Visit note: specialist maker of grounds-care machines, selling through dealers

Their dealers serve contractors who mow banks, orchards and wet turf where a walking operator slips. They want a radio-controlled, battery-driven lawn mower on rubber tracks. They plan 300 a year. It is a middle-priced product: cost matters, but a machine that comes back to the dealer costs more.

**Work**
- Cut 550 mm wide, with the height changed from the handset between at least 25 and 60 mm.
- About 3 km/h, on banks up to 25°, under control from 100 m.
- Mean ground pressure below 10 kPa.
- 48 V, 2.75 kW in all; two hours of light mowing on a charge.
- It will run into stumps and kerbs. Allow 700 N from ahead, on the body and on the cutting unit.

**Size and handling**
- At most 1,000 mm wide for garden gates, 1,100 mm long and 550 mm high.
- At most 110 kg, since it goes up ramps into a van.
- The battery is charged indoors. One person carries it, so 18 kg at most, and its grip must take a 300 N jerk.
- The dealers' chargers have two-pole plugs of the SB50 pattern.

**Safety and weather**
- Blade tips no faster than the 96.5 m/s of the mower standard, and at rest within 5 s of a stop.
- A lost signal stops blade and travel, and the machine must then stay put on the bank.
- Clippings and stones must not fly out freely.
- IP54.

**Maker and service**
They are a small sheet-metal and welding works. They have no money for tools to press metal, and will pay for two other costly tools at most. Dealers repair with ordinary spanners and must reach the fuses without stripping the machine.

# The design

## What the bank asks of the tracks

I design for 96 kg, or 942 N. On 25° the slope pulls with 942 × sin 25° = 398 N. Rolling drag, taken as a tenth of the load on the ground, adds about 85 N. With 14 teeth at 50.8 mm pitch the belt pulls at a radius of 113 mm, so each sprocket needs 483 / 2 × 0.113 = 27 N m. Turning on the spot at a grip of 0.75 needs about 16 N m a side.

A bought 350 W brushed gearmotor with a 40:1 spur box gives 35 N m lasting and 90 N m peak at 75 rpm, which is 3.2 km/h. Climbing is within its lasting torque. Turning while climbing, at about 43 N m on one side, uses the peak. Its spring brake of 2 N m holds 80 N m at the sprocket, against 23 N m needed.

For 10 kPa, two belts with 553 mm on the ground must each be at least 85 mm wide. I take 125 mm, which gives 6.8 kPa.

## Fitting the cut between the belts

The belts stand on 706 mm centres, leaving 581 mm between them. One 550 mm blade fits, with 5 mm to the skirt and 8.5 mm from skirt to belt. Two blades of about 290 mm would shorten the deck, but need some 6,250 rpm for the same tip speed, and two motors. One blade wins.

A sprocket at ground level, with its motor in line, would put the can in the way of the deck's front, so the machine would grow. I raise the sprocket to 224 mm. The offset gearbox puts the motor 64 mm higher again, where the can clears the 50 mm frame rail by 3 mm.

## Wheels that guide the belt and plates that bend

Each of ten axles carries two 125 mm wheels, one each side of the belt's horns, with 1 mm to spare on either side. That makes 6,000 wheels a year, which earns the first mould. They are glass-filled polypropylene with 3 mm walls, cored and ribbed from the back. Each has a bored seat for a sealed 6202 bearing and a circlip. The sprockets take the second mould, in glass-filled nylon, bolted to welded steel hubs.

The lower axles stand in a 6 mm S355 plate under a track beam. In a turn one axle takes about 88 N sideways at the ground, 145 mm below the beam: 12.8 N m. Spread over 50 mm of the beam's floor, that gives roughly 85 MPa with a 3 mm wall and 190 MPa with 2 mm. That is too much for a weld loaded in every turn, so the beam is 30 × 40 × 3 in S355. If the idler alone takes a side's whole 353 N, the beam's end sees four times as much, about 340 MPa. That is too much again, so gussets must tie the plate to the beam's sides there, and then be tested. The idler slides 30 mm in and 15 mm out on an M10 screw to tension the belt.

## One blade on its motor's shaft

A 2 kW brushless motor carries the blade directly, so there is no belt to service. Held to 3,300 rpm, the tips run at π × 0.55 × 55 = 95 m/s. The price is power: 4.2 N m at that speed is 1.45 kW.

The blade is 4 mm 42CrMo4, hardened, with its middle dished 12 mm upward. The centre bolt and washer reach down 10.4 mm, so they stay above the cut. A spring brake of 5 N m stops the bare bar in 0.026 kg m² × 346 / 5 = 1.8 s. With wings, hub and rotor I estimate 2.4 s.

## A deck that stays level and gives way

A deck hinged on one 600 mm arm would tilt 3.3° over the 35 mm range, or 32 mm across the blade. Four equal 90 mm arms on two linked shafts keep it level. The deck weighs about 19 kg. At the highest cut the arms need 186 N × 89 mm = 16.5 N m, which is about 220 N at the actuator's crank. The self-locking actuator gives 1,500 N. Cuts of 20 to 70 mm use 49.7 of its 50 mm stroke.

The actuator's pin lies in a slot, so the ground can lift the deck. From a 45 mm cut it rises 30 mm before its runners meet the shafts. The arms trail, so a stump pushes the deck up once its force passes 186 × 80.6 / 40 = 375 N. At a 70 mm cut the arms lie too flat for that, and the tracks slip first.

The blow lands on a push bar of 25 × 2.5 S355 tube ahead of the skirt. With 700 N in the middle of its 401 mm span it sees 70 N m, or 77 MPa. Clippings leave through an open rear behind a rubber flap that hangs 3 mm below the cut.

## A battery that one person carries

Lead-acid for this energy would weigh around 55 kg. Fifteen lithium iron phosphate cells of 40 Ah hold 1.92 kWh and weigh 12 kg, or about 16 kg in their steel case. Full power draws 2,750 / 48 = 57 A; the cells give 80 A. The case drops between flared cradle walls, and one wing screw holds it.

The leads pass a pack fuse, the SB50-pattern plug, a main fuse and a contactor. The control board limits the sum to 75 A. On a stop, a lost signal or a tilt it releases all three brakes onto their discs and opens the contactor. The blade motor's cables hang in a slack loop for the deck's travel, and enter the electrics tray through one gland. The aerials hang outside the steel shell, under nose and tail.

## Flat facets for a sheet-metal works

At 300 a year without press tools, nearly everything is laser-cut sheet or sawn tube, folded on straight lines, welded and powder coated. The shell is 1.2 mm DC01 in flat facets. Axles, spacers, link sleeves and the blade hub are turned.

The bumper is 20 × 30 × 1.5 tube on two arms 532 mm apart. With 700 N in the middle it sees 93 N m, or 104 MPa; at its outer tip, about 136 MPa. It is wider than the tracks and meets posts before they do.

## Building and repairing it

The frame is welded and coated first. Drives, wheels, lift and deck follow. Each endless belt is hooked on with its idler drawn in, and wound round by the sprocket. The tray of electrics goes in next, and then the shell, held by four M6 bolts. It goes on unwired and is connected through the hatch, where the tray's fuses and current sensor are also reached.

## Check against the brief

- **Cut:** met, 550 mm wide and 20 to 70 mm high, with almost no stroke to spare.
- **Speed and ground pressure:** met, 3.2 km/h and 6.8 kPa.
- **25° bank:** met for drive torque and holding brakes. Grip and tipping are to be tested.
- **Radio at 100 m:** to be tested.
- **48 V and 2.75 kW:** met as installed power, with 2,000 W for the blade, 2 × 350 W for the tracks and about 50 W for brakes, contactor and control; the speed limit keeps the blade to 1.45 kW lasting.
- **Two hours:** to be tested. With 90 % of the charge used, it holds only below 860 W on average. Full power lasts about 38 minutes.
- **700 N from ahead:** met by calculation in bumper bar (136 MPa against 235 for S235) and push bar (77 against 355). The bumper's arms, which a blow on its outer tip bends hardest, the welds at the rail caps and the deck's links are to be tested.
- **Size:** met, about 985 × 880 mm, and 477 mm high with the handle upright.
- **Mass:** met at 96 kg. Deck and beams may come out up to 5 kg heavier, which still fits.
- **Battery:** mass met at about 16 kg; the 300 N jerk on the handle is to be tested.
- **Charger plug:** met in pattern, by the SB50-pattern plug on the battery's leads. These housings are keyed by colour, and the model's grey is usually the 36 V key, where 48 V is blue. The dealers must be asked for their chargers' colour and voltage.
- **Blade:** tip speed 95 m/s against 96.5, met only if the controller holds 3,300 rpm to within 1.5 %; that and the stop, estimated at 2.4 s, are to be tested.
- **Lost signal:** provided for, to be tested.
- **Thrown stones and IP54:** to be tested.
- **Tooling:** met, with two moulds; rubber, foam and plastic sheet need only cheap steel-rule dies.
- **Service:** met for the tray's three fuses, through the hatch, whose screws take a hex key; missed for the pack fuse, which lies deep in the battery's case. It must move up under the lid before release. How its leads then run has still to be worked out: the room over the cell clamp is only 23 mm high, and the minus lead and the sense wires cross it already. The plus lead, which then climbs past the busbars unfused, must run in a tough sleeve; the lid's sealant has to be renewed after each opening. With the idler more than 8 mm in, its wheels cover the tension nut, so access with a spanner is to be tested with the idler's outer wheel taken off first, by its M12 nut. Spanners alone don't do everywhere: the sprocket's hub screw takes a hex key, the wheel bearings circlip pliers, and the screws of the battery's lid and the tray's units a cross-head screwdriver. Whether dealers agree is to be asked.
- **Cost:** not costed; parts, labour and moulds must be priced for 300 a year.

Two more weak spots stay open. The wheels have no springs, so the frame takes every bump; how long its welds last must be worked out before release. And a branch may press the power button, a red latching mushroom of 40 mm on the tail. A flush one would leave whoever stands beside the mower only a 17 mm cap or the battery's plug to stop it by. Pressed, the mushroom cuts the 12 V that holds the brakes off and the contactor closed. Twisted free, it only wakes the control board; blade and travel wait for a new start from the handset. The buyer has yet to say whether he wants a guard collar round it.

The model still has the pack fuse deep in the battery's case, with no tough sleeve on the plus lead, and no gussets at the beams' ends.

design.py (build123d, millimetres) builds the pieces and their assembly, and ends with product, the parts list, where each made piece names the folder of its shop programs. Its other words: bodies: what moves as one, the first standing still; joins: how the copies of a body hold; joints: a tree, each at 0 in the pose drawn; flexible: thin and springy; loops: pins that close a linkage; couples: gears, screws, belts and cables; followers: pushed along until they touch; rolls: how it runs on the floor; cables: drawn only; order: each copy with the way it comes from, and how far; show: about six seconds of the product at work; along: threaded on before the wire is fixed; in_place: wound, tied or threaded where it sits; yearly: how many are made in a year; spec: the ratings, loads, sizes and flows of such a product; drives: what moves each axis; tools: tool points with their payload; unit: two parts of one bought reducer or screw. Part 1 of 4:

FILE: design.py
"""Radio-controlled lawn mower on rubber tracks: 48 V, 550 cut. The bumper end (-x) is the front."""

import math

from build123d import *


LEFT, RIGHT = SIDES = (-1, 1)
EDGE_BREAK, NOTCH_L = 0.3, 15  # on cut edges that a hand meets, except in short notches

# Tracks: rubber, 125 x 50.8 x 40 links
TRACK_Y, TRACK_W, TRACK_PITCH, LINKS = 353, 125, 50.8, 40
BELT_T, TREAD_H = 8, 9.5
BAR_W, BAR_MIDDLE, BAR_SWEEP, BAR_REACH = 13, 24, 21, 59  # chevron bars: width, half of the straight middle, sweep, half span
BAR_LEAD = -15  # from a link to the middle of its chevron
HORN_H, HORN_T, HORN_GAP, HORN_FOOT = 22, 7, 26, 29  # guide horns, in two rows
DRIVE_BAR_H = 10
JOINT_X, JOINT_W, JOINT_H = -140, 2.5, 1.5  # the ridge that the press leaves where the belt is vulcanised shut
BOW_REAR, BOW_TOP, BOW_FRONT = 1600, 1500, 290  # radii to which the stiff belt bows between its wheels

# Wheels: two on each axle, moulded
WHEEL_D, WHEEL_W, WHEEL_GAP, WHEEL_WALL = 125, 22, 42, 3
WHEEL_BOSS_R, WHEEL_RIM_R, WHEEL_DISH = 31, 53.5, 5
WHEEL_HUB_D, WHEEL_LIP_D, WHEEL_LIP, SEAT_STOCK = 43, 29, 2.4, 0.4
WHEEL_RIBS, WHEEL_RIB_T, WHEEL_RIB_R, WHEEL_LAND, GATE_DISC_T = 8, 1.8, 0.8, 5, 2
BEARING_BORE, BEARING_D, BEARING_W, BEARING_RING_D = 15, 35, 11, 21.4  # 6202
SEAT_D = BEARING_D - 0.08  # tight enough to stay so when the plastic is warm, since the outer ring turns
CLIP_GROOVE_D, CLIP_GROOVE_W, CLIP_T, CLIP_EDGE = 37, 1.6, 1.5, 3  # DIN 472
CLIP_Z = WHEEL_W - CLIP_EDGE - CLIP_GROOVE_W
SEAT_Z = CLIP_Z - BEARING_W
AXLE_Z = TREAD_H + BELT_T + WHEEL_D / 2
ROAD_X, IDLER_X, ROLLER = (-159, 20, 222), 394, (75, 277)
AXLES = [*[(x, AXLE_Z) for x in (*ROAD_X, IDLER_X)], ROLLER]
AXLE_D, AXLE_L, AXLE_BODY, AXLE_THREAD = 14.98, 116, 75, 12
AXLE_NECK_D, AXLE_NECK_L = 9.6, 3  # thread relief
CARRIER_T, AXLE_HOLE = 6, 15.4  # the plates that carry the axles
SPACER_D, SPACER_BORE, SPACER_FOOT_D, SPACER_FOOT = 20.5, 15.1, 28, 6
TENSION_IN, TENSION_OUT, TENSION_SCREW_L, TENSION_X = 30, 15, 100, 315  # idler travel, screw, seat of its nut in the gap between two wheels
TENSION_TOOTH, TENSION_SLOT, HEAD_SLOT, SPANNER_WINDOW = 10, 10.5, 16.4, (16, 44, 4)
EYE_R, EYE_CORNER, ARCH_RUN, ARCH_WEB, ARCH_CORNER, BELLY = 22, 16, 55, 25, 20, 38  # outline of the axle plate
POST_FOOT, POST_HEAD = 80, 40

# Sprockets and travel drives
SPROCKET_X, SPROCKET_Z = -292, 224
TEETH, DRUM_R, TOOTH_W = 14, 80, 24
TIP_R = TEETH * TRACK_PITCH / math.tau - BELT_T / 2  # one link a tooth on the cord line
TOOTH_ROOT, TOOTH_TIP = 29, 15
DRUM_H, SPROCKET_WALL, DRAFT = 33, 4, 1
TOOTH_WALL, SPROCKET_R, RIB_TEETH = 3.5, 2, (1, 2, 5, 6)  # wall of teeth and drum, radius in every inside corner, the teeth that have a rib behind them
SPROCKET_TURN = 90 + 360 / TEETH
HUB_DISC_D, HUB_DISC_T, HUB_PCD, HUB_BOLT_HOLE = 120, 6, 100, 12.5
WEB_Z, BEAD = DRUM_H - HUB_DISC_T, 3.5
HUB_WASHER_D, SPINDLE_WASHER_D = 30, 40
HUB_D, HUB_L, HUB_SPIGOT_D, HUB_SPIGOT_L, HUB_FILLET, HUB_PLAY = 38, 42, 33, 8, 2, 0.2
SHAFT_D, HUB_BORE, KEY_W, KEY_L, KEY_SEAT, KEYWAY = 20, 20.02, 6, 32, 3.5, 2.8  # DIN 6885
MOTOR_RISE, MOTOR_D, MOTOR_L, SHIELD_D = 64, 100, 130, 104
SHIELD_T, BRAKE_D, BRAKE_L = 8, 76, 32
GEAR_RATIO, GEAR_CASE_H, GEAR_SHOULDER = 40, 30, 52
GEAR_BOLTS = [(s * x, y) for x, y in ((64, 26), (45, -54)) for s in SIDES]

# Frame
RAIL, RAIL_Y, RAIL_Z, RAIL_FRONT, RAIL_REAR = 50, 252, 210, -382, 430
TUBE, TUBE_WALL, TUBE_R = 30, 2, 3
RAIL_IN, RAIL_OUT, RAIL_LOW = RAIL_Y - RAIL / 2, RAIL_Y + RAIL / 2, RAIL_Z - RAIL / 2
CROSS_X = (-364, -125, 179, 399)
CROSS_TOP = RAIL_LOW + TUBE_R + TUBE
OUTRIGGER_X = (-160, 230)
BEAM_H, BEAM_FRONT, BEAM_REAR = 40, -183, 280
BEAM_WALL, BEAM_R = 3, 4.5  # thicker than the other tubes, since the axle plate bends its floor in every turn
BEAM_LOW = RAIL_LOW - BEAM_H
PLATE_T, LUG_T, LINK_T = 5, 4, 8
EXTRA_X = (315, 374)  # fixing points for the sprayer or snow blade, closed by bolts
RIVET_HEAD_T, RIVET_HOLE = 1.5, {6: 9, 8: 11}
CLEARANCE = {3: 3.2, 4: 4.5, 5: 5.5, 6: 7, 8: 9}  # holes for screws, ISO 273
CLINCH = {3: (4.2, 6.3, 1.5), 4: (5.4, 7.9, 2), 5: (6.4, 8.7, 2), 6: (8.7, 11, 4)}  # hole, body, height
BUMPER_X, BUMPER_Z, BUMPER_W, BUMPER_H, BUMPER_WALL, BUMPER_R = -475, 266, 20, 30, 1.5, 2
VENT_D = 4
BUMPER_HALF, BUMPER_END_L, BUMPER_SWEEP, BUMPER_DROP, BUMPER_ARM_Y = 361, 81, 21, 35, 266
BUMPER_ARM_L = (RAIL_FRONT - LUG_T - BUMPER_X - BUMPER_W / 2) / math.cos(math.radians(BUMPER_DROP))

# Side covers
COVER_Y, COVER_T, COVER_TOP, COVER_LOW = 410.5, 1.5, 269, 92
COVER_LIP, COVER_FOLD, COVER_LIP_R, COVER_HEM, COVER_HEM_FOLD = 21, 45, 9, 12, 30
COVER_LIP_X, COVER_HEM_X, COVER_NOTCH = (-159, -1), (92, 151), 8  # ends of the upper and the lower fold
COVER_PEAK, COVER_TIP, COVER_DIP = (146, 163), (336, 42), 108  # ends of the sloping fold, and the dip under the roller, over the axles
COVER_BEAK, COVER_FRONT_HORN, COVER_REAR_HORN = (-169, 65, 9), (-60, 3, 14), (304, 6, 12)  # the points between the arches, with their radii
COVER_NOSE_R, COVER_FRONT_ARCH_R, COVER_ARCH_R, COVER_TAIL_R = 140, 91, 82, 120
COVER_FLARES = (14, 3), (0, 12)  # how far each lip widens at its two ends
COVER_BOLTS = [(-59, 157), (122, 168), (306, 117)]
STANDOFF_D, STANDOFF_THREAD_L = 14, 18
SHORT_STANDOFF_L, LONG_STANDOFF_L = COVER_Y - TRACK_Y - TUBE / 2, COVER_Y - TRACK_Y - CARRIER_T / 2

# Shell: corners of its inner face as (x, half width, z)
SHELL_T, SHELL_R, SEAM = 1.2, 2, 0.1
TAB_X, TAB_Z, TAB_W, TAB_T, TAB_PLAY = (-60, 212), 245, 26, 3, 0.3  # the play leaves room for the powder coat; the thin walls spring to the tabs
WALL_Y = RAIL_IN - TAB_T - TAB_PLAY
SHELL_Z, SHELL_LOW = 410, 230
CHIN, NOSE, BROW = (-427, WALL_Y, SHELL_LOW), (-427, WALL_Y, 313), (-387, 258, 366)
CROWN, RIDGE = (-106, 237, SHELL_Z), (135, 258, SHELL_Z)
TAIL_FALL, TAIL_L, TAIL_HALF, TAIL_R, HIP_L = 26, 405, 362, 170, 180
SHOULDER_EDGE = [(-205, 281), (-30, 286), (95, 301, 90), (165, 335, 90)]  # its lower edge from above
ARCH_R, ARCH_TOP = 57, 357
WINDOW_X, WINDOW_Z, WINDOW_L, WINDOW_H, WINDOW_R = -80, 296, 170, 48, 15
WALL_REAR = 330
STAY_T, STAY_H, STAY_AT, STAY_LEG = 3, 20, 365, 200  # under the tail, so far down its slope
FLARE, FLARE_L = 30, 15  # the lead-in of the shell's tabs and the battery's cradle
WALL_FOOT, FINGER_W, FINGER_L, FINGER_PLAY = 10, 9, 14, 0.5  # the walls stand on two cross members
HATCH_X, HATCH_L, HATCH_W, HATCH_T, HATCH_EDGE, HATCH_R = 15, 170, 290, 1.5, 10, 8
HATCH_SCREWS = [(a * (HATCH_L / 2 - HATCH_EDGE), b * (HATCH_W / 2 - HATCH_EDGE)) for a in SIDES for b in SIDES]
OPENING_X, OPENING_L, OPENING_W = 289, 196, 202
PLUG_AT, BUTTON_AT, LAMP_AT = (238, 155), (233, -148), (260, -161)
BUTTON_HOLE, LAMP_HOLE, GLAND_HOLE = 22.2, 8.2, 16.3
PLUG_T, PLUG_W, PLUG_H, PLUG_SUNK = 16, 36, 34, 14  # SB50 pattern
PLUG_WALL, PLUG_REACH, PLUG_GRIP = 2.5, 14, 0.04
SOCKET_L, SOCKET_PITCH, SOCKET_SCREW_Z, BRACKET_T = 36, 19, -37, 2

# Deck and blade
CUT, CUT_LOW, CUT_HIGH, CUT_HEIGHT = 550, 20, 70, 45
DECK_X, DECK_T, DECK_GAP, DECK_ROOM = HATCH_X, 2, 5, 55
DECK_Z = CUT_HEIGHT + DECK_ROOM
DECK_R, DECK_TOP, DECK_REAR = CUT / 2 + DECK_GAP, DECK_Z + DECK_T, 340
SKIRT_H, OUTLET_RIM_H, SKIRT_LIP, LIP_SET_BACK, CORNER_GAP = 58, 22, 10, 12, 0.4
FLAP_L, FLAP_H, FLAP_T, FLAP_DROP, FLAP_SCREWS, STRIP_W = 330, 54, 3, 12, (-150, -50, 50, 150), 16
RUNNER_T, SADDLE_H, SADDLE_L, SADDLE_RAMP, NOSE_R, KNEE_DROP = 5, 20, 30, 30, 19, 14
RIB_T, RIB_H, RIB_END_H, RIB_FLAT, RIB_END, RIB_DRAIN = 3, 38, 16, 80, 175, 8
PUSH_BAR_X, PUSH_BAR_Z, PUSH_BAR_HALF = -323, -37, 275  # from the middle of the deck's top
SHOE_Y, SHOE_W, SHOE_T, SHOE_RAMP, SHOE_RAMP_L, SHOE_SOLE, SHOE_DROP = (-150, 0, 150), 40, 3, 40, 33, 11, 11  # the sole lies so far under the cut
PAD_L, PAD_W, PAD_T, SPIGOT_D, BLADE_MOTOR_PCD = 136, 140, 6, 80, 104
BLADE_MOTOR_D, BLADE_MOTOR_L, BLADE_SHOULDER, BLADE_BRAKE_D = 130, 135, 5, 90
BLADE_MOTOR_Z = DECK_TOP + PAD_T
BLADE_W, BLADE_T, EDGE_L, EDGE_ANGLE = 60, 4, 130, 28
WING_L, WING_W, WING_ANGLE, WING_R = 110, 20, 30, 10
DISH, DISH_HALF, DISH_ANGLE = 12, 55, 20  # the middle of the blade stands so high that its bolts clear the stubble
BLADE_HALF = math.sqrt((CUT / 2) ** 2 - (BLADE_W / 2) ** 2)
BLADE_FLANGE_D, BLADE_FLANGE_T, BLADE_PILOT_D, BLADE_PILOT_L, BLADE_BOLT_R = 80, 10, 32, BLADE_T, 30  # the pilot ends flush with the blade and carries the spindle washer
BLADE_HUB_L = BLADE_MOTOR_Z - BLADE_SHOULDER - CUT_HEIGHT - DISH - BLADE_T

# Deck lift
LIFT_X, LIFT_Z, LIFT_D, LIFT_WALL = (-190, 110), 165, 25, 2.5  # ground tube, f7
SHAFT_PLUG_HEAD, SHAFT_PLUG_DEEP, SHAFT_PLUG_RIBS = 4, 13, 4
ARM_L, ARM_FALL, CRANK_L = 90, 40, 79
ARM_RUN = math.sqrt(ARM_L**2 - ARM_FALL**2)
PIVOT_Y = RAIL_IN - RIVET_HEAD_T - LINK_T  # inner face of the pivot plates
PIVOT_BOLT_PITCH, SHAFT_PLAY, END_PLAY = 56, 1, 0.5
BIG_BUSH, SMALL_BUSH = (25, 28, 11.5, 35, 1.5), (15, 17, 9, 23, 1)  # bore, outside, length, flange, its thickness
ARM_Y = PIVOT_Y - BIG_BUSH[4] - SHAFT_PLAY - LINK_T  # inner face of the arms
LUG_Y = ARM_Y - SMALL_BUSH[4] - END_PLAY  # outer face of the deck's runners
SLEEVE_D, SLEEVE_L, COLLAR_D, COLLAR_T = SMALL_BUSH[0] - 0.02, SMALL_BUSH[2] + 2 * END_PLAY, 22, 2
TIE_CRANK_Y, TIE_W, FORK_GAP, FORK_PLAY = 190, 14, 21, 0.2
FLOAT_L, FLOAT_TILT = 40, 20  # the slot in which the deck rides up over a hump
ARM_BOSS_R, CRANK_BOSS_R, BUSH_EYE_R, PIN_EYE_R, FORK_EYE_R = 22, 20, 17, 12, 10
SHAFT_HOLE, PIN_HOLE, FORK_HOLE, BOLT_EDGE = LIFT_D + 0.3, 8.2, 6.4, 13
LIFT_SHAFT_L = 2 * (PIVOT_Y + BIG_BUSH[2] - BIG_BUSH[4])
ACTUATOR_SHUT, ACTUATOR_STROKE = 155, 50
CLEVIS_D, CLEVIS_L, CLEVIS_HOLE, CLEVIS_END = 6, 35, 1.6, 3.2  # ISO 2341 B
ROD_IN, ROD_OUT = (CRANK_L * math.sin(math.asin((ARM_FALL + CUT_HEIGHT - h) / ARM_L) - math.asin(ARM_FALL / ARM_L)) for h in (CUT_HIGH, CUT_LOW))
PIN_Z = LIFT_Z + CRANK_L
ANCHOR_X = LIFT_X[0] - ACTUATOR_SHUT + math.floor(ROD_IN)

# Battery
BATTERY_X, BATTERY_L, BATTERY_W, BATTERY_TOP, BATTERY_T = 285.5, 175, 188, 420, 1
BATTERY_LOW, FLOOR_T, LID_T, LID_PLAY = 154, 2, 2, 0.25
RIM_X, RIM_Y = (size / 2 - BATTERY_T - LID_PLAY - LID_T for size in (BATTERY_L, BATTERY_W))  # inside the rims of the lid
LID_STEP, LID_DEPTH, LID_SCREW_DROP, LID_SCREW_PITCH = 4, 22, 14, 88
GLANDS = [(-70, 22), (-70, 62)]
METER_X, METER_L, METER_W = 62, 30, 60
HANDLE_X, HANDLE_W, HANDLE_L, HANDLE_LEAN, HANDLE_FOLD = 6, 92, 46, 42, 88
HANDLE_SCREWS = [(HANDLE_X + a * 13, b * 30) for a in SIDES for b in SIDES]
CELLS, CELL_L, CELL_W, CELL_T, CELL_X, POLE_Y, FOAM_T, BUSBAR_T = 15, 143, 176, 15, 10, 55, 5, 1.5
POLE_H, POLE_THREAD_L, BUSBAR_W, FRONT_FOAM_T, FRONT_FOAM_W = 3, 12, 24, 24, 36
SEPARATOR_T, TERMINAL_COVER_T, STRAP_X, STRAP_W, STRAP_T = 0.25, 1, 45, 12, 0.6
PACK_FUSE_AT, PACK_FUSE_SIZE = (30, 70), (18, 20, 60)  # beside the front foam, over the plus terminal
CLAMP_T, CLAMP_HALF, CLAMP_SQUEEZE, CLAMP_PLAY = 2, 83, 1.5, 0.5
GUARD_AT, GUARD_L, GUARD_W, GUARD_H, GUARD_EAR = (-6, -46), 96, 60, 8, 1.6  # the management board
GUARD_SCREWS = [(a * (GUARD_L / 2 - 4), b * (GUARD_W / 2 - 4)) for a in SIDES for b in SIDES]
CELL_Z, CELL_PITCH = BATTERY_LOW + FLOOR_T + FOAM_T, CELL_T + SEPARATOR_T
STACK_H = CELLS * CELL_PITCH - SEPARATOR_T
STACK_X, STACK_Z, STACK_TOP = BATTERY_X + CELL_X, CELL_Z + STACK_H / 2, CELL_Z + STACK_H
POLE_X, CLAMP_Z = STACK_X - CELL_L / 2 - POLE_H, STACK_TOP + FOAM_T - CLAMP_SQUEEZE
CRADLE_T, CRADLE_PLAY, CRADLE_H, CRADLE_PAD_T = 1.5, 1.5, 85, 3
CRADLE_X, CRADLE_L = (CROSS_X[2] + CROSS_X[3]) / 2, CROSS_X[3] - CROSS_X[2] - TUBE
CRADLE_LOW, CATCH_Z, CATCH_HOLE = BATTERY_LOW - CRADLE_PAD_T - CRADLE_T, CROSS_TOP - TUBE / 2, 9  # a wing screw through the rear member holds the battery
KEEPER_W, KEEPER_T, KEEPER_LOW, KEEPER_TOP = 30, 1.5, 156, 226
KEEPER_X = CRADLE_X + CRADLE_L / 2 - CRADLE_T

# Electrics on their tray
TRAY_T, TRAY_Z, TRAY_HALF, TRAY_FOOT, TRAY_BOLT_Y = 2, 314, 208, 28, 140
TRAY_LEG_HALF, TRAY_ARCH_HALF, TRAY_ARCH_H = 170, 110, 25
TRAY_FRONT, TRAY_REAR = CROSS_X[1] + TUBE / 2 + 3, CROSS_X[2] - TUBE / 2 - 3
CONTROLLER_AT, CONTROLLER_SCREWS = (-12, 167), [(a * 77, b * 28) for a in SIDES for b in SIDES]
DRIVER_AT, DRIVER_SCREWS = (-48, -122), [(a * 48, b * 25) for a in SIDES for b in SIDES]
CONVERTER_AT, CONVERTER_SCREWS = (115, -165), [(0, b * 32) for b in SIDES]
CONTACTOR_AT, CONTACTOR_SCREWS = (128, 5), [(0, b * 32) for b in SIDES]
FUSE_AT, SENSOR_AT, TRACK_FUSE_AT, FUSE_SCREWS = (38, 112.5), (38, 86), (52, -87), [(a * 38, 0) for a in SIDES]  # under the hatch, like the next two
CONTROL_FUSE_AT, CONTROL_FUSE_SCREWS = (72, -113), [(18, 0)]
CONNECTOR_AT, CONNECTOR_SCREWS = (32, -114), [(0, -16)]
BOARD_AT, BOARD_L, BOARD_W, BOARD_R, BOARD_T, BOARD_RISE = (HATCH_X, 0), 120, 90, 3, 1.6, 8
BOARD_SCREWS = [(a * (BOARD_L / 2 - 5), b * (BOARD_W / 2 - 5)) for a in SIDES for b in SIDES]
PORTS = {"supply": (48, -22), "contactor": (48, 12), "lamp": (24, -37), "receiver": (8, -37), "driver": (-12, -37), "controller": (20, 37), "actuator": (-50, 0), "left brake": (-50, -24), "right brake": (-50, 24),
         "blade brake": (48, 27), "precharge": (38, -37), "sensor": (-20, 37)}  # keyed sockets on the board
BOX_L, BOX_W, BOX_H, BOX_LID_H, BOX_WALL, BOX_R = 158, 118, 48, 12, 3, 9  # the board's box, under the hatch
BOX_SCREWS, BOX_LID_SCREWS = ([(a * x, b * y) for a in SIDES for b in SIDES] for x, y in ((55, BOX_W / 2 + 6), (BOX_L / 2 - BOX_R, BOX_W / 2 - BOX_R)))
ENTRY_Z, ENTRY_D = 36, 7
TRAY_GLAND_AT, TRAY_GLAND_HOLE = (118, 150), 25.2
RECEIVER_AT, RECEIVER_SCREWS = (-30, -190), [(a * 29, 0) for a in SIDES]
AERIAL_Y, AERIAL_OUT, AERIAL_L, AERIAL_TAB_W, AERIAL_TAB_LAP = (-100, -140), 12, 50, 20, 12  # one hangs under the nose, one under the tail
TRAY_SCREWS = [(x + u, y + v) for (x, y), screws in ((CONTROLLER_AT, CONTROLLER_SCREWS), (DRIVER_AT, DRIVER_SCREWS), (CONVERTER_AT, CONVERTER_SCREWS), (CONTACTOR_AT, CONTACTOR_SCREWS), (FUSE_AT, FUSE_SCREWS),
                                                         (SENSOR_AT, FUSE_SCREWS), (TRACK_FUSE_AT, FUSE_SCREWS), (CONTROL_FUSE_AT, CONTROL_FUSE_SCREWS), (CONNECTOR_AT, CONNECTOR_SCREWS),
                                                         (BOARD_AT, BOX_SCREWS), (RECEIVER_AT, RECEIVER_SCREWS)) for u, v in screws]
EAR_T = 3

UP, DOWN = (Align.CENTER, Align.CENTER, Align.MIN), (Align.CENTER, Align.CENTER, Align.MAX)


def sin(degrees):
    return math.sin(math.radians(degrees))


def cos(degrees):
    return math.cos(math.radians(degrees))


def tan(degrees):
    return math.tan(math.radians(degrees))


def outline(plane, *corners):
    """A sketch through corners (x, y), or (x, y, radius) where it is rounded."""
    with BuildSketch(plane) as sketch:
        Polygon(*[corner[:2] for corner in corners], align=None)
        for x, y, radius in (corner for corner in corners if len(corner) == 3):
            fillet(sketch.vertices().sort_by_distance((x, y, 0))[0], radius)
    return sketch.sketch


def fold(plane, a, b, angle, t, radius):
    """Adds a bend to the sheet that lies on plane, leaving to the left of its edge a-b; positive folds up.
    Gives the plane of the flange: x along the edge from its middle, y away from the bend."""
    a, b = plane.from_local_coords(a), plane.from_local_coords(b)
    up, way = plane.z_dir, (b - a).normalized()
    hinge = Axis(a + up * (t + radius if angle > 0 else -radius), way if angle > 0 else -way)
    revolve(Face(Wire.make_polygon([a, b, b + up * t, a + up * t])), hinge, abs(angle))
    middle = hinge.position + ((a + b) / 2 - hinge.position).rotate(Axis((0, 0, 0), hinge.direction), abs(angle))
    return Plane(middle, x_dir=way, z_dir=up.rotate(Axis((0, 0, 0), hinge.direction), abs(angle)))


def flange(plane, a, b, angle, t, radius, height, corner=0):
    """A bend and the rectangular flange after it; gives the flange's plane."""
    face, half, rounded = fold(plane, a, b, angle, t, radius), math.dist(a, b) / 2, (corner,) if corner else ()
    extrude(outline(face, (-half, 0), (half, 0), (half, height, *rounded), (-half, height, *rounded)), amount=t)
    return face


def deburred(blank, t):
    """A sheet piece with the cut edges of its flats broken on both sides; they are brushed after the laser."""
    cuts = blank.faces().filter_by(lambda face: math.isclose(face.area, t * (face.outer_wire().length / 2 - t), rel_tol=0.01))
    burrs = []
    for skin in blank.faces().filter_by(GeomType.PLANE) - cuts:
        plate = Solid.extrude(skin, skin.normal_at() * -t)
        rim = [edge for edge in skin.edges() if edge in cuts.edges() and edge.length > NOTCH_L and not edge.is_closed]
        burrs += (plate - plate.chamfer(EDGE_BREAK, None, rim)).solids() if rim else []
    with BuildPart() as piece:
        add(blank)
        add(burrs, mode=Mode.SUBTRACT)
    return piece.part


def tube_section(width, height, wall=TUBE_WALL, radius=TUBE_R):
    """The section of a box tube that runs along x."""
    with BuildSketch(Plane.YZ) as section:
        RectangleRounded(width, height, radius)
        RectangleRounded(width - 2 * wall, height - 2 * wall, radius - wall, mode=Mode.SUBTRACT)
    return section.sketch


def lever(length, root_r, end_r):
    """A tapered outline from a boss at the origin to an eye on +x."""
    lean = math.degrees(math.asin((root_r - end_r) / length))
    root, end = (root_r * sin(lean), root_r * cos(lean)), (length + end_r * sin(lean), end_r * cos(lean))
    with BuildSketch() as sketch:
        Circle(root_r)
        with Locations((length, 0)):
            Circle(end_r)
        Polygon((root[0], -root[1]), (end[0], -end[1]), end, root, align=None)
    return sketch.sketch


def hexagon(across_flats, z, height):
    """Adds a hexagon with turned corners."""
    r, corner = across_flats / 2, 0.062 * across_flats
    with BuildPart() as prism:
        revolve(outline(Plane.XZ, (0, z), (r, z), (1.16 * r, z + corner), (1.16 * r, z + height - corner), (r, z + height), (0, z + height)), Axis.Z)
        with BuildSketch(Plane.XY.offset(z)):
            RegularPolygon(r + 0.001, 6, major_radius=False)
        extrude(amount=height, mode=Mode.INTERSECT)
    add(prism.part)


def key_seat(z):
    """Cuts a DIN 6885 key seat, with its middle at z, into the +x side of a shaft along z."""
    with BuildSketch(Plane((SHAFT_D / 2 - KEY_SEAT, 0, z), x_dir=(0, 0, 1), z_dir=(1, 0, 0))) as seat:
        SlotOverall(KEY_L, KEY_W)
    extrude(seat.sketch, amount=KEY_W, mode=Mode.SUBTRACT)


def keyed_bore(low, high):
    """Cuts the bore and DIN 6885 keyway of a hub along z, with a lead-in at each end."""
    r = HUB_BORE / 2
    revolve(outline(Plane.XZ, (0, low), (r + 0.5, low), (r, low + 0.5), (r, high - 0.5), (r + 0.5, high), (0, high)), Axis.Z, mode=Mode.SUBTRACT)
    extrude(outline(Plane.XY.offset(low), (0, -KEY_W / 2), (SHAFT_D / 2 + KEYWAY, -KEY_W / 2), (SHAFT_D / 2 + KEYWAY, KEY_W / 2), (0, KEY_W / 2)), amount=high - low, mode=Mode.SUBTRACT)


# ---- Running gear


def track_line(out):
    """The closed line of the track in (x, z), so far outside its inner face."""
    wheels = [(Vector(*AXLES[0]), WHEEL_D / 2), (Vector(*AXLES[3]), WHEEL_D / 2), (Vector(*ROLLER), WHEEL_D / 2), (Vector(SPROCKET_X, SPROCKET_Z), TIP_R)]
    leaves, meets = [Vector(0, -1)], [Vector(0, -1)]
    for (a, ra), (b, rb), bow in zip(wheels[1:], wheels[2:] + wheels[:1], (BOW_REAR, BOW_TOP, BOW_FRONT)):
        span, way = (b - a).length, (b - a).normalized()
        along = ((bow - ra) ** 2 - (bow - rb) ** 2 + span**2) / (2 * span)
        centre = a + way * along + Vector(-way.Y, way.X) * math.sqrt((bow - ra) ** 2 - along**2)
        leaves.append((a - centre).normalized())
        meets.append((b - centre).normalized())
    with BuildLine() as line:
        for k, bow in enumerate((None, BOW_REAR, BOW_TOP, BOW_FRONT)):
            (a, ra), (b, rb) = wheels[k], wheels[(k + 1) % 4]
            start, end = a + leaves[k] * (ra + out), b + meets[k] * (rb + out)
            RadiusArc(start, end, -bow - out) if bow else Line(start, end)
            RadiusArc(end, b + leaves[(k + 1) % 4] * (rb + out), -rb - out)
    return line.wire()


def track_links(lead):
    """A place on the cord line at each link, led by so much: z outward, x the way the track runs."""
    cord, places = track_line(BELT_T / 2), []
    first = cord.param_at_point((SPROCKET_X - TIP_R - BELT_T / 2, SPROCKET_Z, 0))
    way = -math.copysign(1, cord.tangent_at(first).Y)
    for k in range(LINKS):
        u = (first + way * (k / LINKS + lead / cord.length)) % 1
        run = cord.tangent_at(u) * way
        places.append(Plane(cord.position_at(u), x_dir=run, z_dir=(run.Y, -run.X, 0)).location)
    return places


def make_track():
    pitch, root, half = track_line(BELT_T / 2).length / LINKS, 1, BAR_W / 2
    front, back = BAR_SWEEP / 2, -BAR_SWEEP / 2
    with BuildPart() as chevron:
        side = [(back, -BAR_REACH), (front, -BAR_MIDDLE), (front, BAR_MIDDLE), (back, BAR_REACH)]
        extrude(outline(Plane.XY.offset(root), *[(x + half, y) for x, y in side], *[(x - half, y) for x, y in side[::-1]]), amount=BELT_T / 2 + TREAD_H - root, taper=10)
    with BuildPart() as short_bars:
        extrude(outline(Plane.XY.offset(root), (front + half, BAR_MIDDLE), (back + half, BAR_REACH), (back - half, BAR_REACH), (front - half, BAR_MIDDLE)), amount=BELT_T / 2 + TREAD_H - root, taper=10)
        mirror(about=Plane.XZ)
    with BuildPart() as lug:
        foot, inside = HORN_FOOT / 2, -BELT_T / 2
        extrude(outline(Plane.XZ, (-foot, -2), (-foot, inside), (-2.5, inside - HORN_H), (2.5, inside - HORN_H), (foot, inside), (foot, -2)), amount=HORN_GAP / 2 + HORN_T, both=True)
        with Locations((0, 0, inside - DRIVE_BAR_H)):
            Box(HORN_FOOT, HORN_GAP, HORN_H, align=DOWN, mode=Mode.SUBTRACT)
    with BuildPart() as track:
        extrude(Face(track_line(BELT_T), [track_line(0)]), amount=TRACK_W / 2, both=True)
        add([*[place * lug.part for place in track_links(0)], *[place * chevron.part for place in track_links(BAR_LEAD)], *[place * bar for place in track_links(BAR_LEAD + pitch / 2) for bar in short_bars.solids()]])
        with Locations(min((place for place in track_links(BAR_LEAD + pitch / 4) if place.position.Y > SPROCKET_Z), key=lambda place: abs(place.position.X - JOINT_X))):
            Box(JOINT_W, TRACK_W, BELT_T / 2 + JOINT_H, align=UP)
        split(bisect_by=Plane.XZ, keep=Keep.BOTTOM)  # the bars flatten on the ground
    return track.part


def wheel_pocket():
    """What is cored from the wheel's back between two ribs."""
    wall, crest, web, back = WHEEL_WALL, WHEEL_W - WHEEL_WALL, WHEEL_W - WHEEL_DISH - WHEEL_WALL, SEAT_Z - WHEEL_LIP
    hub, rim, lean = WHEEL_HUB_D / 2, WHEEL_D / 2 - wall, (crest - back) * tan(DRAFT)
    with BuildPart() as pocket:
        revolve(outline(Plane.XZ, (hub - lean, back), (rim - back * tan(DRAFT), back), (rim - crest * tan(DRAFT), crest, 1.2), (WHEEL_RIM_R + wall, crest, 1.2), (WHEEL_RIM_R + wall - 2, web, wall),
                        (WHEEL_BOSS_R - wall + 2, web, wall), (WHEEL_BOSS_R - wall, crest, wall / 2), (hub, crest, wall / 2)), Axis.Z, 360 / WHEEL_RIBS)
        for angle, s in ((0, 1), (360 / WHEEL_RIBS, -1)):
            split(bisect_by=Plane(Rot(0, 0, angle) * Plane((0, s * WHEEL_RIB_T / 2, back), z_dir=(0, s * cos(DRAFT), -sin(DRAFT))).location))
        flanks = pocket.faces().filter_by(GeomType.PLANE) - pocket.faces().filter_by(Plane.XY)
        fillet(flanks.edges().filter_by_position(Axis.Z, back + 1, crest + 1), WHEEL_RIB_R)
    return pocket.part


def wheel_moulding():
    """The wheel before it is bored. The melt spreads from a disc across the hub, so no two fronts meet in the seat."""
    r, w, web, back = WHEEL_D / 2, WHEEL_W, WHEEL_W - WHEEL_DISH, SEAT_Z - WHEEL_LIP
    rim, seat, floor = r - WHEEL_WALL, SEAT_D / 2 - SEAT_STOCK, back + GATE_DISC_T
    flank = (w - WHEEL_LAND) / 2
    edge = r - flank * tan(DRAFT)  # the draft crowns the tread
    with BuildPart() as moulding:
        revolve(outline(Plane.XZ, (0, floor), (seat - (w - floor) * tan(DRAFT), floor, 1), (seat, w), (WHEEL_BOSS_R - 1, w, 1.5), (WHEEL_BOSS_R + 1, web, 1.5), (WHEEL_RIM_R - 1, web, 1.5), (WHEEL_RIM_R + 1, w, 1.5),
                        (edge, w, 2.5), (r, w - flank), (r, flank), (edge, 0, 1), (rim, 0), (rim - back * tan(DRAFT), back), (0, back)), Axis.Z)
        with PolarLocations(0, WHEEL_RIBS):
            add(wheel_pocket(), mode=Mode.SUBTRACT)
    return moulding.part


def make_wheel():
    seat, w = SEAT_D / 2, WHEEL_W
    with BuildPart() as wheel:
        add(wheel_moulding())
        Hole(WHEEL_LIP_D / 2)
        revolve(outline(Plane.XZ, (0, SEAT_Z), (seat, SEAT_Z), (seat, w - 0.5), (seat + 0.5, w), (0, w)), Axis.Z, mode=Mode.SUBTRACT)  # seat of a 6202 bearing
        with Locations((0, 0, CLIP_Z)):
            Cylinder(CLIP_GROOVE_D / 2, CLIP_GROOVE_W, align=UP, mode=Mode.SUBTRACT)
    return wheel.part


def axle_profile():
    """Half of the axle as (radius, z), from its middle to an end."""
    body, end, thread, neck = AXLE_BODY / 2, AXLE_L / 2, AXLE_THREAD / 2, AXLE_NECK_D / 2
    return [(AXLE_D / 2, body - 0.5), (AXLE_D / 2 - 0.5, body), (neck, body), (neck, body + AXLE_NECK_L), (thread, body + AXLE_NECK_L), (thread, end - 1.2), (thread - 1.2, end)]


def make_axle():
    with BuildPart() as axle:
        revolve(outline(Plane.XZ, (0, -AXLE_L / 2), *[(r, -z) for r, z in axle_profile()[::-1]], *axle_profile(), (0, AXLE_L / 2)), Axis.Z)
    return axle.part


SPACER_L = WHEEL_GAP / 2 + SEAT_Z - CARRIER_T / 2


def make_axle_spacer():
    with BuildPart() as spacer:
        Cylinder(SPACER_FOOT_D / 2, SPACER_FOOT, align=UP)
        Cylinder(SPACER_D / 2, SPACER_L, align=UP)
        Hole(SPACER_BORE / 2)
        chamfer(spacer.edges().group_by(Axis.Z)[-1].sort_by(SortBy.RADIUS)[-1], 0.3)
    return spacer.part


def sprocket_outside():
    """The sprocket before it is cored: teeth from z = 0, the drum above them, dished for the hub disc."""
    flank = (TOOTH_ROOT - TOOTH_TIP) / 2 / (TIP_R - DRUM_R)
    with BuildPart() as tooth:
        tip = math.sqrt(TIP_R**2 - (TOOTH_TIP / 2) ** 2)
        root = TOOTH_ROOT / 2 + 6 * flank
        extrude(outline(Plane.XY, (DRUM_R - 6, -root), (tip, -TOOTH_TIP / 2, 3), (tip, TOOTH_TIP / 2, 3), (DRUM_R - 6, root)), amount=TOOTH_W, taper=DRAFT)
    with BuildPart() as body:
        top = DRUM_R - DRUM_H * tan(DRAFT)
        revolve(outline(Plane.XZ.rotated((0, 0, 180 / TEETH)), (0, 0), (DRUM_R, 0), (top, DRUM_H, 1.5), (top - SPROCKET_WALL + 0.5, DRUM_H, 1.5), (top - SPROCKET_WALL - 0.5, WEB_Z, SPROCKET_R),
                        (HUB_D / 2 + HUB_PLAY + BEAD, WEB_Z), (HUB_D / 2 + HUB_PLAY, WEB_Z - BEAD), (0, WEB_Z - BEAD)), Axis.Z)  # chamfered for the hub's weld
        with PolarLocations(0, TEETH):
            add(tooth.part)
        fillet(body.edges(Select.NEW).filter_by_position(Axis.Z, 1, DRUM_H), SPROCKET_R)  # the roots of the teeth
    return body.part


def sprocket_hollow():
    """What is cored from the back, to even walls: the drum between eight ribs, and each tooth."""
    wall, depth, flank = TOOTH_WALL, WEB_Z - SPROCKET_WALL, (TOOTH_ROOT - TOOTH_TIP) / 2 / (TIP_R - DRUM_R)
    with BuildPart() as pocket:
        near, far = DRUM_R - 0.5, TIP_R - wall
        wide, narrow = TOOTH_ROOT / 2 - wall, TOOTH_TIP / 2 + wall * flank - wall
        extrude(outline(Plane.XY, (near, -wide), (far, -narrow), (far, narrow), (near, wide)), amount=TOOTH_W - wall, taper=DRAFT)
        fillet(pocket.edges().filter_by_position(Axis.Z, 1, TOOTH_W), SPROCKET_R)
    with BuildPart() as hollow:
        inner, outer = HUB_D / 2 + SPROCKET_WALL, DRUM_R - wall
        revolve(outline(Plane.XZ, (inner, 0), (outer, 0), (outer - depth * tan(DRAFT), depth), (inner + depth * tan(DRAFT), depth)), Axis.Z)
        for k in RIB_TEETH:
            rib = Plane.YZ.rotated((0, 0, k * 360 / TEETH))
            extrude(outline(rib, (-1.1, 0), (1.1, 0), (1.1 + depth * tan(DRAFT), depth), (-1.1 - depth * tan(DRAFT), depth)), amount=DRUM_R, both=True, mode=Mode.SUBTRACT)
        fillet(hollow.edges().filter_by_position(Axis.Z, 1, DRUM_H), SPROCKET_R)
        with PolarLocations(0, TEETH):
            add(pocket.part)
        Cone(HUB_D / 2 + HUB_PLAY + 0.25, HUB_D / 2 + HUB_PLAY, WEB_Z - BEAD, align=UP)  # centres on the hub
        with Locations((0, 0, depth)), PolarLocations(HUB_PCD / 2, 4):
            Cone(HUB_BOLT_HOLE / 2 + 0.1, HUB_BOLT_HOLE / 2, SPROCKET_WALL, align=UP)
    return hollow.part


def make_sprocket():
    with BuildPart() as sprocket:
        add(sprocket_outside())
        add(sprocket_hollow(), mode=Mode.SUBTRACT)
    return sprocket.part


def make_hub_disc():
    with BuildPart() as disc:
        with BuildSketch():
            Circle(HUB_DISC_D / 2)
            Circle(HUB_SPIGOT_D / 2 + 0.15, mode=Mode.SUBTRACT)
            with PolarLocations(HUB_PCD / 2, 4):
                Circle(HUB_BOLT_HOLE / 2, mode=Mode.SUBTRACT)
        extrude(amount=HUB_DISC_T)
    return disc.part


def make_hub_boss():
    with BuildPart() as boss:
        Cylinder(HUB_D / 2, HUB_L - HUB_SPIGOT_L, align=UP)
        Cylinder(HUB_SPIGOT_D / 2, HUB_L, align=UP)
        chamfer(boss.edges().group_by(Axis.Z)[0] + boss.edges().group_by(Axis.Z)[-1], 0.5)
        keyed_bore(0, HUB_L)
    return boss.part


def make_hub_washer():
    return make_ring(8.5, HUB_WASHER_D, LUG_T)


# ---- Travel gearmotor: the origin is the output axis on the mounting face, +z outward, +y up


def make_gear_case():
    with BuildPart() as case:
        extrude(lever(MOTOR_RISE, 58, 34).rotate(Axis.Z, 90), amount=GEAR_CASE_H)
        fillet(case.edges().group_by(Axis.Z)[-1], 5)
        for x, y in GEAR_BOLTS:
            extrude(lever(math.hypot(x, y), 24, 10).rotate(Axis.Z, math.degrees(math.atan2(y, x))), amount=18)
        Cylinder(26, GEAR_CASE_H + 12, align=UP)  # two ball bearings and a lip seal
        with Locations((0, MOTOR_RISE)):
            Cylinder(SHIELD_D / 2, 6, align=UP)
            Cylinder(6, 8, align=UP, mode=Mode.SUBTRACT)
        extrude(lever(MOTOR_RISE, 54, 16).rotate(Axis.Z, 90).moved(Pos(0, 0, 7)), amount=17, mode=Mode.SUBTRACT)
        with Locations((0, 0, 2)):
            Cylinder(12.53, GEAR_SHOULDER, align=UP, mode=Mode.SUBTRACT)
        with Locations(*GEAR_BOLTS):
            Cylinder(4, 18, align=UP, mode=Mode.SUBTRACT)
    return case.part


def make_end_shield():
    with BuildPart() as shield:
        Cylinder(SHIELD_D / 2, SHIELD_T, align=DOWN)
        chamfer(shield.edges().group_by(Axis.Z)[0], 1)
        Hole(5.03)  # the armature's front bearing
    return shield.part


def make_output_shaft():
    end = GEAR_SHOULDER + HUB_L - 2
    with BuildPart() as shaft:
        revolve(outline(Plane.XZ, (0, 2.1), (12.5, 2.1), (12.5, 8), (52, 8), (52, 23), (12.5, 23), (12.5, GEAR_SHOULDER), (SHAFT_D / 2, GEAR_SHOULDER), (SHAFT_D / 2, end - 1), (SHAFT_D / 2 - 1, end), (0, end)), Axis.Z)
        key_seat((GEAR_SHOULDER + end) / 2)
        with Locations((0, 0, end)):
            Hole(4, 22)
    return shaft.part


def make_travel_motor():
    r, back = MOTOR_D / 2, -SHIELD_T - MOTOR_L
    with BuildPart() as motor:
        revolve(outline(Plane.XZ, (45, -SHIELD_T), (r, -SHIELD_T), (r, back, 5), (5.03, back), (5.03, back + 8), (45, back + 8), (45, -100), (33, -100), (33, -26), (45, -26)), Axis.Z)
    return motor.part


def make_travel_rotor():
    disc = -SHIELD_T - MOTOR_L - 1
    with BuildPart() as rotor:
        revolve(outline(Plane.XZ, (0, 23), (11, 23), (11, 8), (5, 8), (5, -28), (32, -28), (32, -98), (14, -104), (14, -124), (5, -124), (5, disc), (28, disc), (28, disc - 5), (0, disc - 5)), Axis.Z)  # pinion, armature, commutator, brake disc
    return rotor.part


def spring_brake(d, disc_r):
    with BuildPart() as brake:
        Cylinder(d / 2, BRAKE_L, align=DOWN)
        fillet(brake.edges().group_by(Axis.Z)[0], 3)
        Hole(disc_r + 1, 6.2)
    return brake.part


def make_travel_brake():
    return spring_brake(BRAKE_D, 28)


# ---- Frame


def rail_tube(side):
    with BuildPart() as tube:
        extrude(tube_section(RAIL, RAIL), amount=RAIL_REAR - RAIL_FRONT)
        chamfer(tube.edges() - tube.edges().filter_by(Axis.X), EDGE_BREAK)  # filed after sawing
        for hole, way in rail_holes(side):
            with Locations(Plane(hole, z_dir=-Vector(way))):
                Hole(RIVET_HOLE[8] / 2, 2 * TUBE_WALL)
    return tube.part


def rail_holes(side):
    """Holes for rivet nuts, each with the way in: for the pivot plates, and on top."""
    inner = [((x + s * PIVOT_BOLT_PITCH / 2 - RAIL_FRONT, -side * RAIL / 2, 0), (0, side, 0)) for x in LIFT_X for s in SIDES]
    return inner + [((x - RAIL_FRONT, 0, RAIL / 2), (0, 0, -1)) for x in EXTRA_X]


def make_left_rail():
    return rail_tube(LEFT)


def make_right_rail():
    return rail_tube(RIGHT)


def make_rail_cap():
    with BuildPart() as cap:
        with BuildSketch():
            RectangleRounded(RAIL - 2, RAIL - 2, TUBE_R)
        extrude(amount=LUG_T)
    return cap.part


def make_cross_member():
    with BuildPart() as tube:
        extrude(tube_section(TUBE, TUBE), amount=RAIL_IN, both=True)
        with Locations(*[(s * TRAY_BOLT_Y, 0, TUBE / 2) for s in SIDES]):  # rivet nuts for the tray; else vents
            Hole(RIVET_HOLE[6] / 2, 2 * TUBE_WALL)
    return tube.part


def make_rear_member():
    with BuildPart() as tube:
        extrude(tube_section(TUBE, TUBE), amount=RAIL_IN, both=True)
        Cylinder(CATCH_HOLE / 2, TUBE, rotation=(90, 0, 0), mode=Mode.SUBTRACT)
    return tube.part


def make_aerial_tab():
    half, root = AERIAL_TAB_W / 2, -AERIAL_OUT - AERIAL_TAB_LAP
    with BuildPart() as tab:
        extrude(outline(Plane.XY, (root, -half), (half, -half, 8), (half, half, 8), (root, half)), amount=TAB_T)
        Hole(3.25)
    return tab.part


OUTRIGGER_L = TRACK_Y - TUBE / 2 - RAIL_IN - TUBE_R


def make_outrigger():
    with BuildPart() as tube:
        extrude(tube_section(TUBE, TUBE), amount=OUTRIGGER_L)
    return tube.part


def make_track_beam():
    with BuildPart() as tube:
        extrude(tube_section(TUBE, BEAM_H, BEAM_WALL, BEAM_R), amount=BEAM_REAR - BEAM_FRONT)
        chamfer(tube.edges() - tube.edges().filter_by(Axis.X), EDGE_BREAK)  # filed after sawing
    return tube.part


TENSION_HEAD_X = IDLER_X - SPACER_FOOT_D / 2 - 6.4  # the head of the M10 screw pushes the feet of both spacers

def axle_plate_blank():
    """Hangs under the track beam, between the twin wheels; y = 0 is the height of the axles."""
    top, end = BEAM_LOW - AXLE_Z, IDLER_X + TENSION_OUT + EYE_R
    corners = [(BEAM_FRONT, top), (BEAM_FRONT, -EYE_R, ARCH_CORNER)]
    for front, rear, low in zip(ROAD_X, ROAD_X[1:], (EYE_R, BELLY)):  # an arch between each two axles
        corners += [(front + EYE_R, -EYE_R, EYE_CORNER), (front + ARCH_RUN, top - ARCH_WEB, ARCH_CORNER), (rear - ARCH_RUN, top - ARCH_WEB, ARCH_CORNER), (rear - EYE_R, -low, EYE_CORNER)]
    corners += [(TENSION_X, -BELLY, 2 * ARCH_CORNER), (end, -EYE_R, EYE_R - 4), (end, EYE_R, EYE_R - 4), (COVER_BOLTS[2][0], top, 2 * ARCH_CORNER)]
    with BuildPart() as plate:
        extrude(outline(Plane.XY, *corners), amount=CARRIER_T)
        with BuildSketch():
            with Locations(*[(x, 0) for x in ROAD_X]):
                Circle(AXLE_HOLE / 2)
            for start, stop, width in ((TENSION_X + HEAD_SLOT / 2, IDLER_X + TENSION_OUT, HEAD_SLOT), (TENSION_HEAD_X - TENSION_SCREW_L - TENSION_IN + TENSION_SLOT / 4, TENSION_X, TENSION_SLOT)):
                with Locations(((start + stop) / 2, 0)):  # for the idler's axle and the screw's head, which can't turn in it; for the shank
                    SlotCenterToCenter(stop - start, width)
            with Locations((TENSION_X - TENSION_TOOTH / 2, 0)), GridLocations(TENSION_TOOTH + SPANNER_WINDOW[0], 0, 2, 1):
                RectangleRounded(*SPANNER_WINDOW)
        extrude(amount=CARRIER_T, mode=Mode.SUBTRACT)
    return plate.part


def make_axle_plate():
    return deburred(axle_plate_blank(), CARRIER_T)


def make_roller_post():
    foot = RAIL_LOW - ROLLER[1]
    with BuildPart() as post:
        extrude(outline(Plane.XY, (-POST_FOOT / 2, foot), (POST_FOOT / 2, foot), (POST_HEAD / 2, EYE_R, EYE_CORNER), (-POST_HEAD / 2, EYE_R, EYE_CORNER)), amount=CARRIER_T)
        Hole(AXLE_HOLE / 2)
    return post.part


def make_motor_plate():
    (wide, high), (narrow, low) = GEAR_BOLTS[1], GEAR_BOLTS[3]
    foot, head = narrow + BOLT_EDGE - 1, wide + BOLT_EDGE + 3
    with BuildPart() as plate:
        extrude(outline(Plane.XY, (-foot, low - BOLT_EDGE, 12), (foot, low - BOLT_EDGE, 12), (head, high + BOLT_EDGE, 10), (-head, high + BOLT_EDGE, 10)), amount=PLATE_T)
        with Locations((0, MOTOR_RISE)):
            Hole(SHIELD_D / 2 + 0.5)  # the motor's end shield lies in this saddle
        with Locations(*GEAR_BOLTS):
            Hole(CLEARANCE[8] / 2)
    return plate.part


def make_shell_tab():
    half, foot, bend = TAB_W / 2, RAIL_Z - TAB_Z, PIN_EYE_R + 2
    with BuildPart() as tab:
        extrude(outline(Plane.XY, (-half, foot), (half, foot), (half, bend), (-half, bend)), amount=TAB_T)
        Hole(CLEARANCE[6] / 2)
        flange(Plane.XY, (-half, bend), (half, bend), FLARE, TAB_T, TAB_T, FLARE_L, 4)
    return tab.part


def cover_standoff(length):
    with BuildPart() as post:
        Cylinder(STANDOFF_D / 2, length, align=DOWN)
        chamfer(post.edges().group_by(Axis.Z)[-1], 0.5)
        Hole(4, STANDOFF_THREAD_L)
        Hole(3.4, STANDOFF_THREAD_L + 5)
    return post.part


def make_short_standoff():
    return cover_standoff(SHORT_STANDOFF_L)


def make_long_standoff():
    return cover_standoff(LONG_STANDOFF_L)


def make_bumper_bar():
    with BuildPart() as bar:
        extrude(tube_section(BUMPER_W, BUMPER_H, BUMPER_WALL, BUMPER_R), amount=BUMPER_HALF + BUMPER_W, both=True)
        for s in SIDES:
            split(bisect_by=Plane((s * BUMPER_HALF, 0, 0), z_dir=(s * cos(BUMPER_SWEEP / 2), sin(BUMPER_SWEEP / 2), 0)), keep=Keep.BOTTOM)
    return bar.part


def make_bumper_end():
    with BuildPart() as end:
        extrude(tube_section(BUMPER_W, BUMPER_H, BUMPER_WALL, BUMPER_R), amount=BUMPER_END_L, both=True)
        split(bisect_by=Plane((0, 0, 0), z_dir=(cos(BUMPER_SWEEP / 2), -sin(BUMPER_SWEEP / 2), 0)))
    return end.part


def make_bumper_arm():
    with BuildPart() as arm:
        extrude(tube_section(BUMPER_W, BUMPER_W, BUMPER_WALL, BUMPER_R), amount=BUMPER_ARM_L, both=True)
        for s, keep in ((-1, Keep.TOP), (1, Keep.BOTTOM)):
            split(bisect_by=Plane((s * BUMPER_ARM_L / 2, 0, 0), z_dir=(cos(BUMPER_DROP), 0, sin(BUMPER_DROP))), keep=keep)
        with Locations((0, 0, -BUMPER_W / 2 + 2 * BUMPER_WALL)):
            Hole(VENT_D / 2, 2 * BUMPER_WALL)  # vent and drain
    return arm.part


def make_battery_cradle():
    """Its four walls flare wider than the shell's opening, and so lead the battery in; water leaves at the open corners."""
    t, x, y = CRADLE_T, CRADLE_L / 2 - 2 * CRADLE_T, BATTERY_W / 2 + CRADLE_PLAY - CRADLE_T
    with BuildPart() as cradle:
        Box(2 * x, 2 * y, t, align=UP)
        for s in SIDES:
            for a, b in (((s * x, s * (y - 1)), (s * x, -s * (y - 1))), ((-s * (x - 1), s * y), (s * (x - 1), s * y))):
                wall, half = flange(Plane.XY, a, b, 90, t, t, CRADLE_H), math.dist(a, b) / 2
                flange(wall, (-half, CRADLE_H), (half, CRADLE_H), -FLARE, t, t, FLARE_L, 3)
        with Locations(Plane((CRADLE_L / 2, 0, CATCH_Z - CRADLE_LOW), z_dir=(1, 0, 0))):
            Hole(CATCH_HOLE / 2, t)
    return cradle.part


def make_cradle_pad():
    with BuildPart() as pad:
        with BuildSketch():
            RectangleRounded(BATTERY_L - 6, BATTERY_W - 6, 8)
        extrude(amount=CRADLE_PAD_T)
    return pad.part


# ---- Shell and covers


def on_tail(x, y, top=SHELL_Z):
    """The plane of the tail's outer face over a point, its x pointing down the slope."""
    normal = Vector(sin(TAIL_FALL), 0, cos(TAIL_FALL))
    return Plane(Vector(x, y, top - (x - RIDGE[0]) * tan(TAIL_FALL)) + normal * SHELL_T, x_dir=(cos(TAIL_FALL), 0, -sin(TAIL_FALL)), z_dir=normal)


def facet(a, b, c):
    """The plane of a facet on the right side through three corners, looking outward."""
    normal = (Vector(b) - Vector(a)).cross(Vector(c) - Vector(a))
    return Plane(a, x_dir=Vector(b) - Vector(a), z_dir=normal if normal.Y > 0 else -normal)


def over(plane, x, y):
    """The point of a plane over (x, y)."""
    return plane.origin + Vector(x - plane.origin.X, y - plane.origin.Y, -((x - plane.origin.X) * plane.z_dir.X + (y - plane.origin.Y) * plane.z_dir.Y) / plane.z_dir.Z)


def flat(plane, point):
    return tuple(plane.to_local_coords(Vector(point)))[:2]


SHOULDER = facet(CROWN, RIDGE, BROW)
HIP_X, HIP_Z = RIDGE[0] + HIP_L * cos(TAIL_FALL), SHELL_Z - HIP_L * sin(TAIL_FALL)
HIP = (HIP_X, CROWN[1] - ((HIP_X - CROWN[0]) * SHOULDER.z_dir.X + (HIP_Z - SHELL_Z) * SHOULDER.z_dir.Z) / SHOULDER.z_dir.Y, HIP_Z)
CHEEK = facet(BROW, over(SHOULDER, *SHOULDER_EDGE[0]), NOSE)


def shell_top_blank():
    t, r = SHELL_T, SHELL_R
    front = [CROWN, BROW, NOSE, CHIN]
    slopes = [0] + [math.degrees(math.atan2(a[2] - b[2], a[0] - b[0])) for a, b in zip(front, front[1:])]
    folds = [b - a for a, b in zip(slopes, slopes[1:])]
    backs, tail_back = [r * tan(angle / 2) for angle in folds] + [0], r * tan(TAIL_FALL / 2)
    halves, ridge = [CROWN[1] - SEAM, BROW[1] - SEAM, NOSE[1] + SEAM, CHIN[1]], RIDGE[1] - SEAM
    with BuildPart() as top:
        start, end = CROWN[0] + backs[0], RIDGE[0] - tail_back
        extrude(outline(Plane.XY, (start, -halves[0]), (end, -ridge), (end, ridge), (start, halves[0])), amount=t)
        face, edge = Plane.XY, ((start, -halves[0]), (start, halves[0]))
        for k, angle in enumerate(folds):
            face = fold(face, *edge, -angle, t, r)
            length = math.dist(front[k][::2], front[k + 1][::2]) - backs[k] - backs[k + 1]
            edge = ((-halves[k + 1], length), (halves[k + 1], length))
            extrude(outline(face, (-halves[k], 0), (halves[k], 0), edge[1], edge[0]), amount=t)
        tail = fold(Plane.XY, (end, ridge), (end, -ridge), -TAIL_FALL, t, r)
        side = [(ridge, 0), (HIP[1] - SEAM, HIP_L - tail_back), (TAIL_HALF, TAIL_L, TAIL_R)]
        extrude(outline(tail, *side, *[(-u, *rest) for u, *rest in side[::-1]]), amount=t)
        with BuildSketch(Plane((HATCH_X, 0, 0))):
            RectangleRounded(HATCH_L - 2 * HATCH_EDGE, HATCH_W - 4 * HATCH_EDGE, HATCH_EDGE)
            with Locations(*HATCH_SCREWS):
                Circle(CLINCH[5][0] / 2)
        with BuildSketch(on_tail(OPENING_X, 0, 0)):
            RectangleRounded(OPENING_L / cos(TAIL_FALL), OPENING_W, 1)
        with BuildSketch(on_tail(*PLUG_AT, 0)):
            RectangleRounded(PLUG_T + 1, PLUG_W + 2, 0.6)
        for spot, d in ((BUTTON_AT, BUTTON_HOLE), (LAMP_AT, LAMP_HOLE)):
            with BuildSketch(on_tail(*spot, 0)):
                Circle(d / 2)
        extrude(amount=2 * t, both=True, mode=Mode.SUBTRACT)
    return top.part


def make_shell_top():
    return deburred(shell_top_blank(), SHELL_T)


def shoulder_blank():
    edge = [(*flat(SHOULDER, over(SHOULDER, x, y)), *radius) for x, y, *radius in SHOULDER_EDGE]
    with BuildPart() as shoulder:
        extrude(outline(Plane.XY, *[flat(SHOULDER, corner) for corner in (HIP, RIDGE, CROWN, BROW)], *edge), amount=SHELL_T)
    return shoulder.part


def make_shoulder():
    return deburred(shoulder_blank(), SHELL_T)


def cheek_blank():
    """Undercuts the shoulder beside the nose, and arches over the travel motor."""
    normal, end = CHEEK.z_dir, SHOULDER_EDGE[0][0]
    uphill = Vector(0, -normal.Z, normal.Y).normalized()
    crest = Vector(SPROCKET_X, BROW[1] - ((SPROCKET_X - BROW[0]) * normal.X + (ARCH_TOP - BROW[2]) * normal.Z) / normal.Y, ARCH_TOP)
    with BuildPart() as cheek:
        extrude(outline(Plane.XY, *[flat(CHEEK, corner) for corner in (BROW, NOSE, over(CHEEK, end - 20, WALL_Y), over(SHOULDER, *SHOULDER_EDGE[0]))]), amount=SHELL_T)
        with BuildSketch():
            SlotCenterPoint(flat(CHEEK, crest - uphill * 150), flat(CHEEK, crest - uphill * ARCH_R), 2 * ARCH_R)
        extrude(amount=SHELL_T, mode=Mode.SUBTRACT)
    return cheek.part


def make_cheek():
    return deburred(cheek_blank(), SHELL_T)


def wall_foot(x, way):
    """Stands on the cross member at x; a tapered finger on one side of it finds the shell's place."""
    edge, low = x + way * (TUBE / 2 + FINGER_PLAY), CROSS_TOP - SHELL_LOW
    back = edge + way * FINGER_W
    return [(x - way * WALL_FOOT, 0), (x - way * WALL_FOOT, low), (edge, low), (edge, low - FINGER_L / 3), ((edge + back) / 2, low - FINGER_L), (back, low - FINGER_L), (back, 0)][::way]


def side_wall_blank():
    """Drawn in (x, z); y = 0 is its lower edge."""
    corners = [(CHIN[0], 0), *wall_foot(CROSS_X[1], 1), *wall_foot(CROSS_X[2], -1), (WALL_REAR, 0, 10),
               (WALL_REAR, SHELL_Z - SHELL_LOW - (WALL_REAR - RIDGE[0]) * tan(TAIL_FALL)), *[(x, z - SHELL_LOW, SHELL_R) for x, _, z in (RIDGE, CROWN, BROW, NOSE)]]
    with BuildPart() as wall:
        extrude(outline(Plane.XY, *corners), amount=SHELL_T)
        with BuildSketch():
            SlotCenterPoint((SPROCKET_X, 0), (SPROCKET_X, ARCH_TOP - ARCH_R - SHELL_LOW), 2 * ARCH_R)
            with Locations((WINDOW_X, WINDOW_Z - SHELL_LOW)):
                RectangleRounded(WINDOW_L, WINDOW_H, WINDOW_R)
            with Locations(*[(x, TAB_Z - SHELL_LOW) for x in TAB_X]):
                Circle(CLINCH[6][0] / 2)
        extrude(amount=SHELL_T, mode=Mode.SUBTRACT)
    return wall.part


def make_side_wall():
    return deburred(side_wall_blank(), SHELL_T)


def tail_stay_blank():
    """A strip on edge under the tail; its legs lap the side walls."""
    t, half = STAY_T, WALL_Y - SHELL_T - 2 * STAY_T
    with BuildPart() as stay:
        Box(STAY_H, 2 * half, t, align=UP)
        for s in SIDES:
            flange(Plane.XY, (-s * STAY_H / 2, s * half), (s * STAY_H / 2, s * half), 90, t, t, STAY_LEG)
    return stay.part


def make_tail_stay():
    return deburred(tail_stay_blank(), STAY_T)


def make_socket_bracket():
    with BuildPart() as bracket:
        extrude(outline(Plane.XY, (-32, -SHELL_T), (-PLUG_W / 2, SOCKET_SCREW_Z - 9, 4), (PLUG_W / 2, SOCKET_SCREW_Z - 9, 4), (32, -SHELL_T)), amount=BRACKET_T)
        with Locations(*[(s * SOCKET_PITCH / 2, SOCKET_SCREW_Z) for s in SIDES]):
            Hole(CLINCH[3][0] / 2)
    return bracket.part


def hatch_blank():
    with BuildPart() as hatch:
        with BuildSketch():
            RectangleRounded(HATCH_L, HATCH_W, HATCH_R)
            with Locations(*HATCH_SCREWS):
                Circle(CLEARANCE[5] / 2, mode=Mode.SUBTRACT)
        extrude(amount=HATCH_T)
    return hatch.part


def make_hatch():
    return deburred(hatch_blank(), HATCH_T)
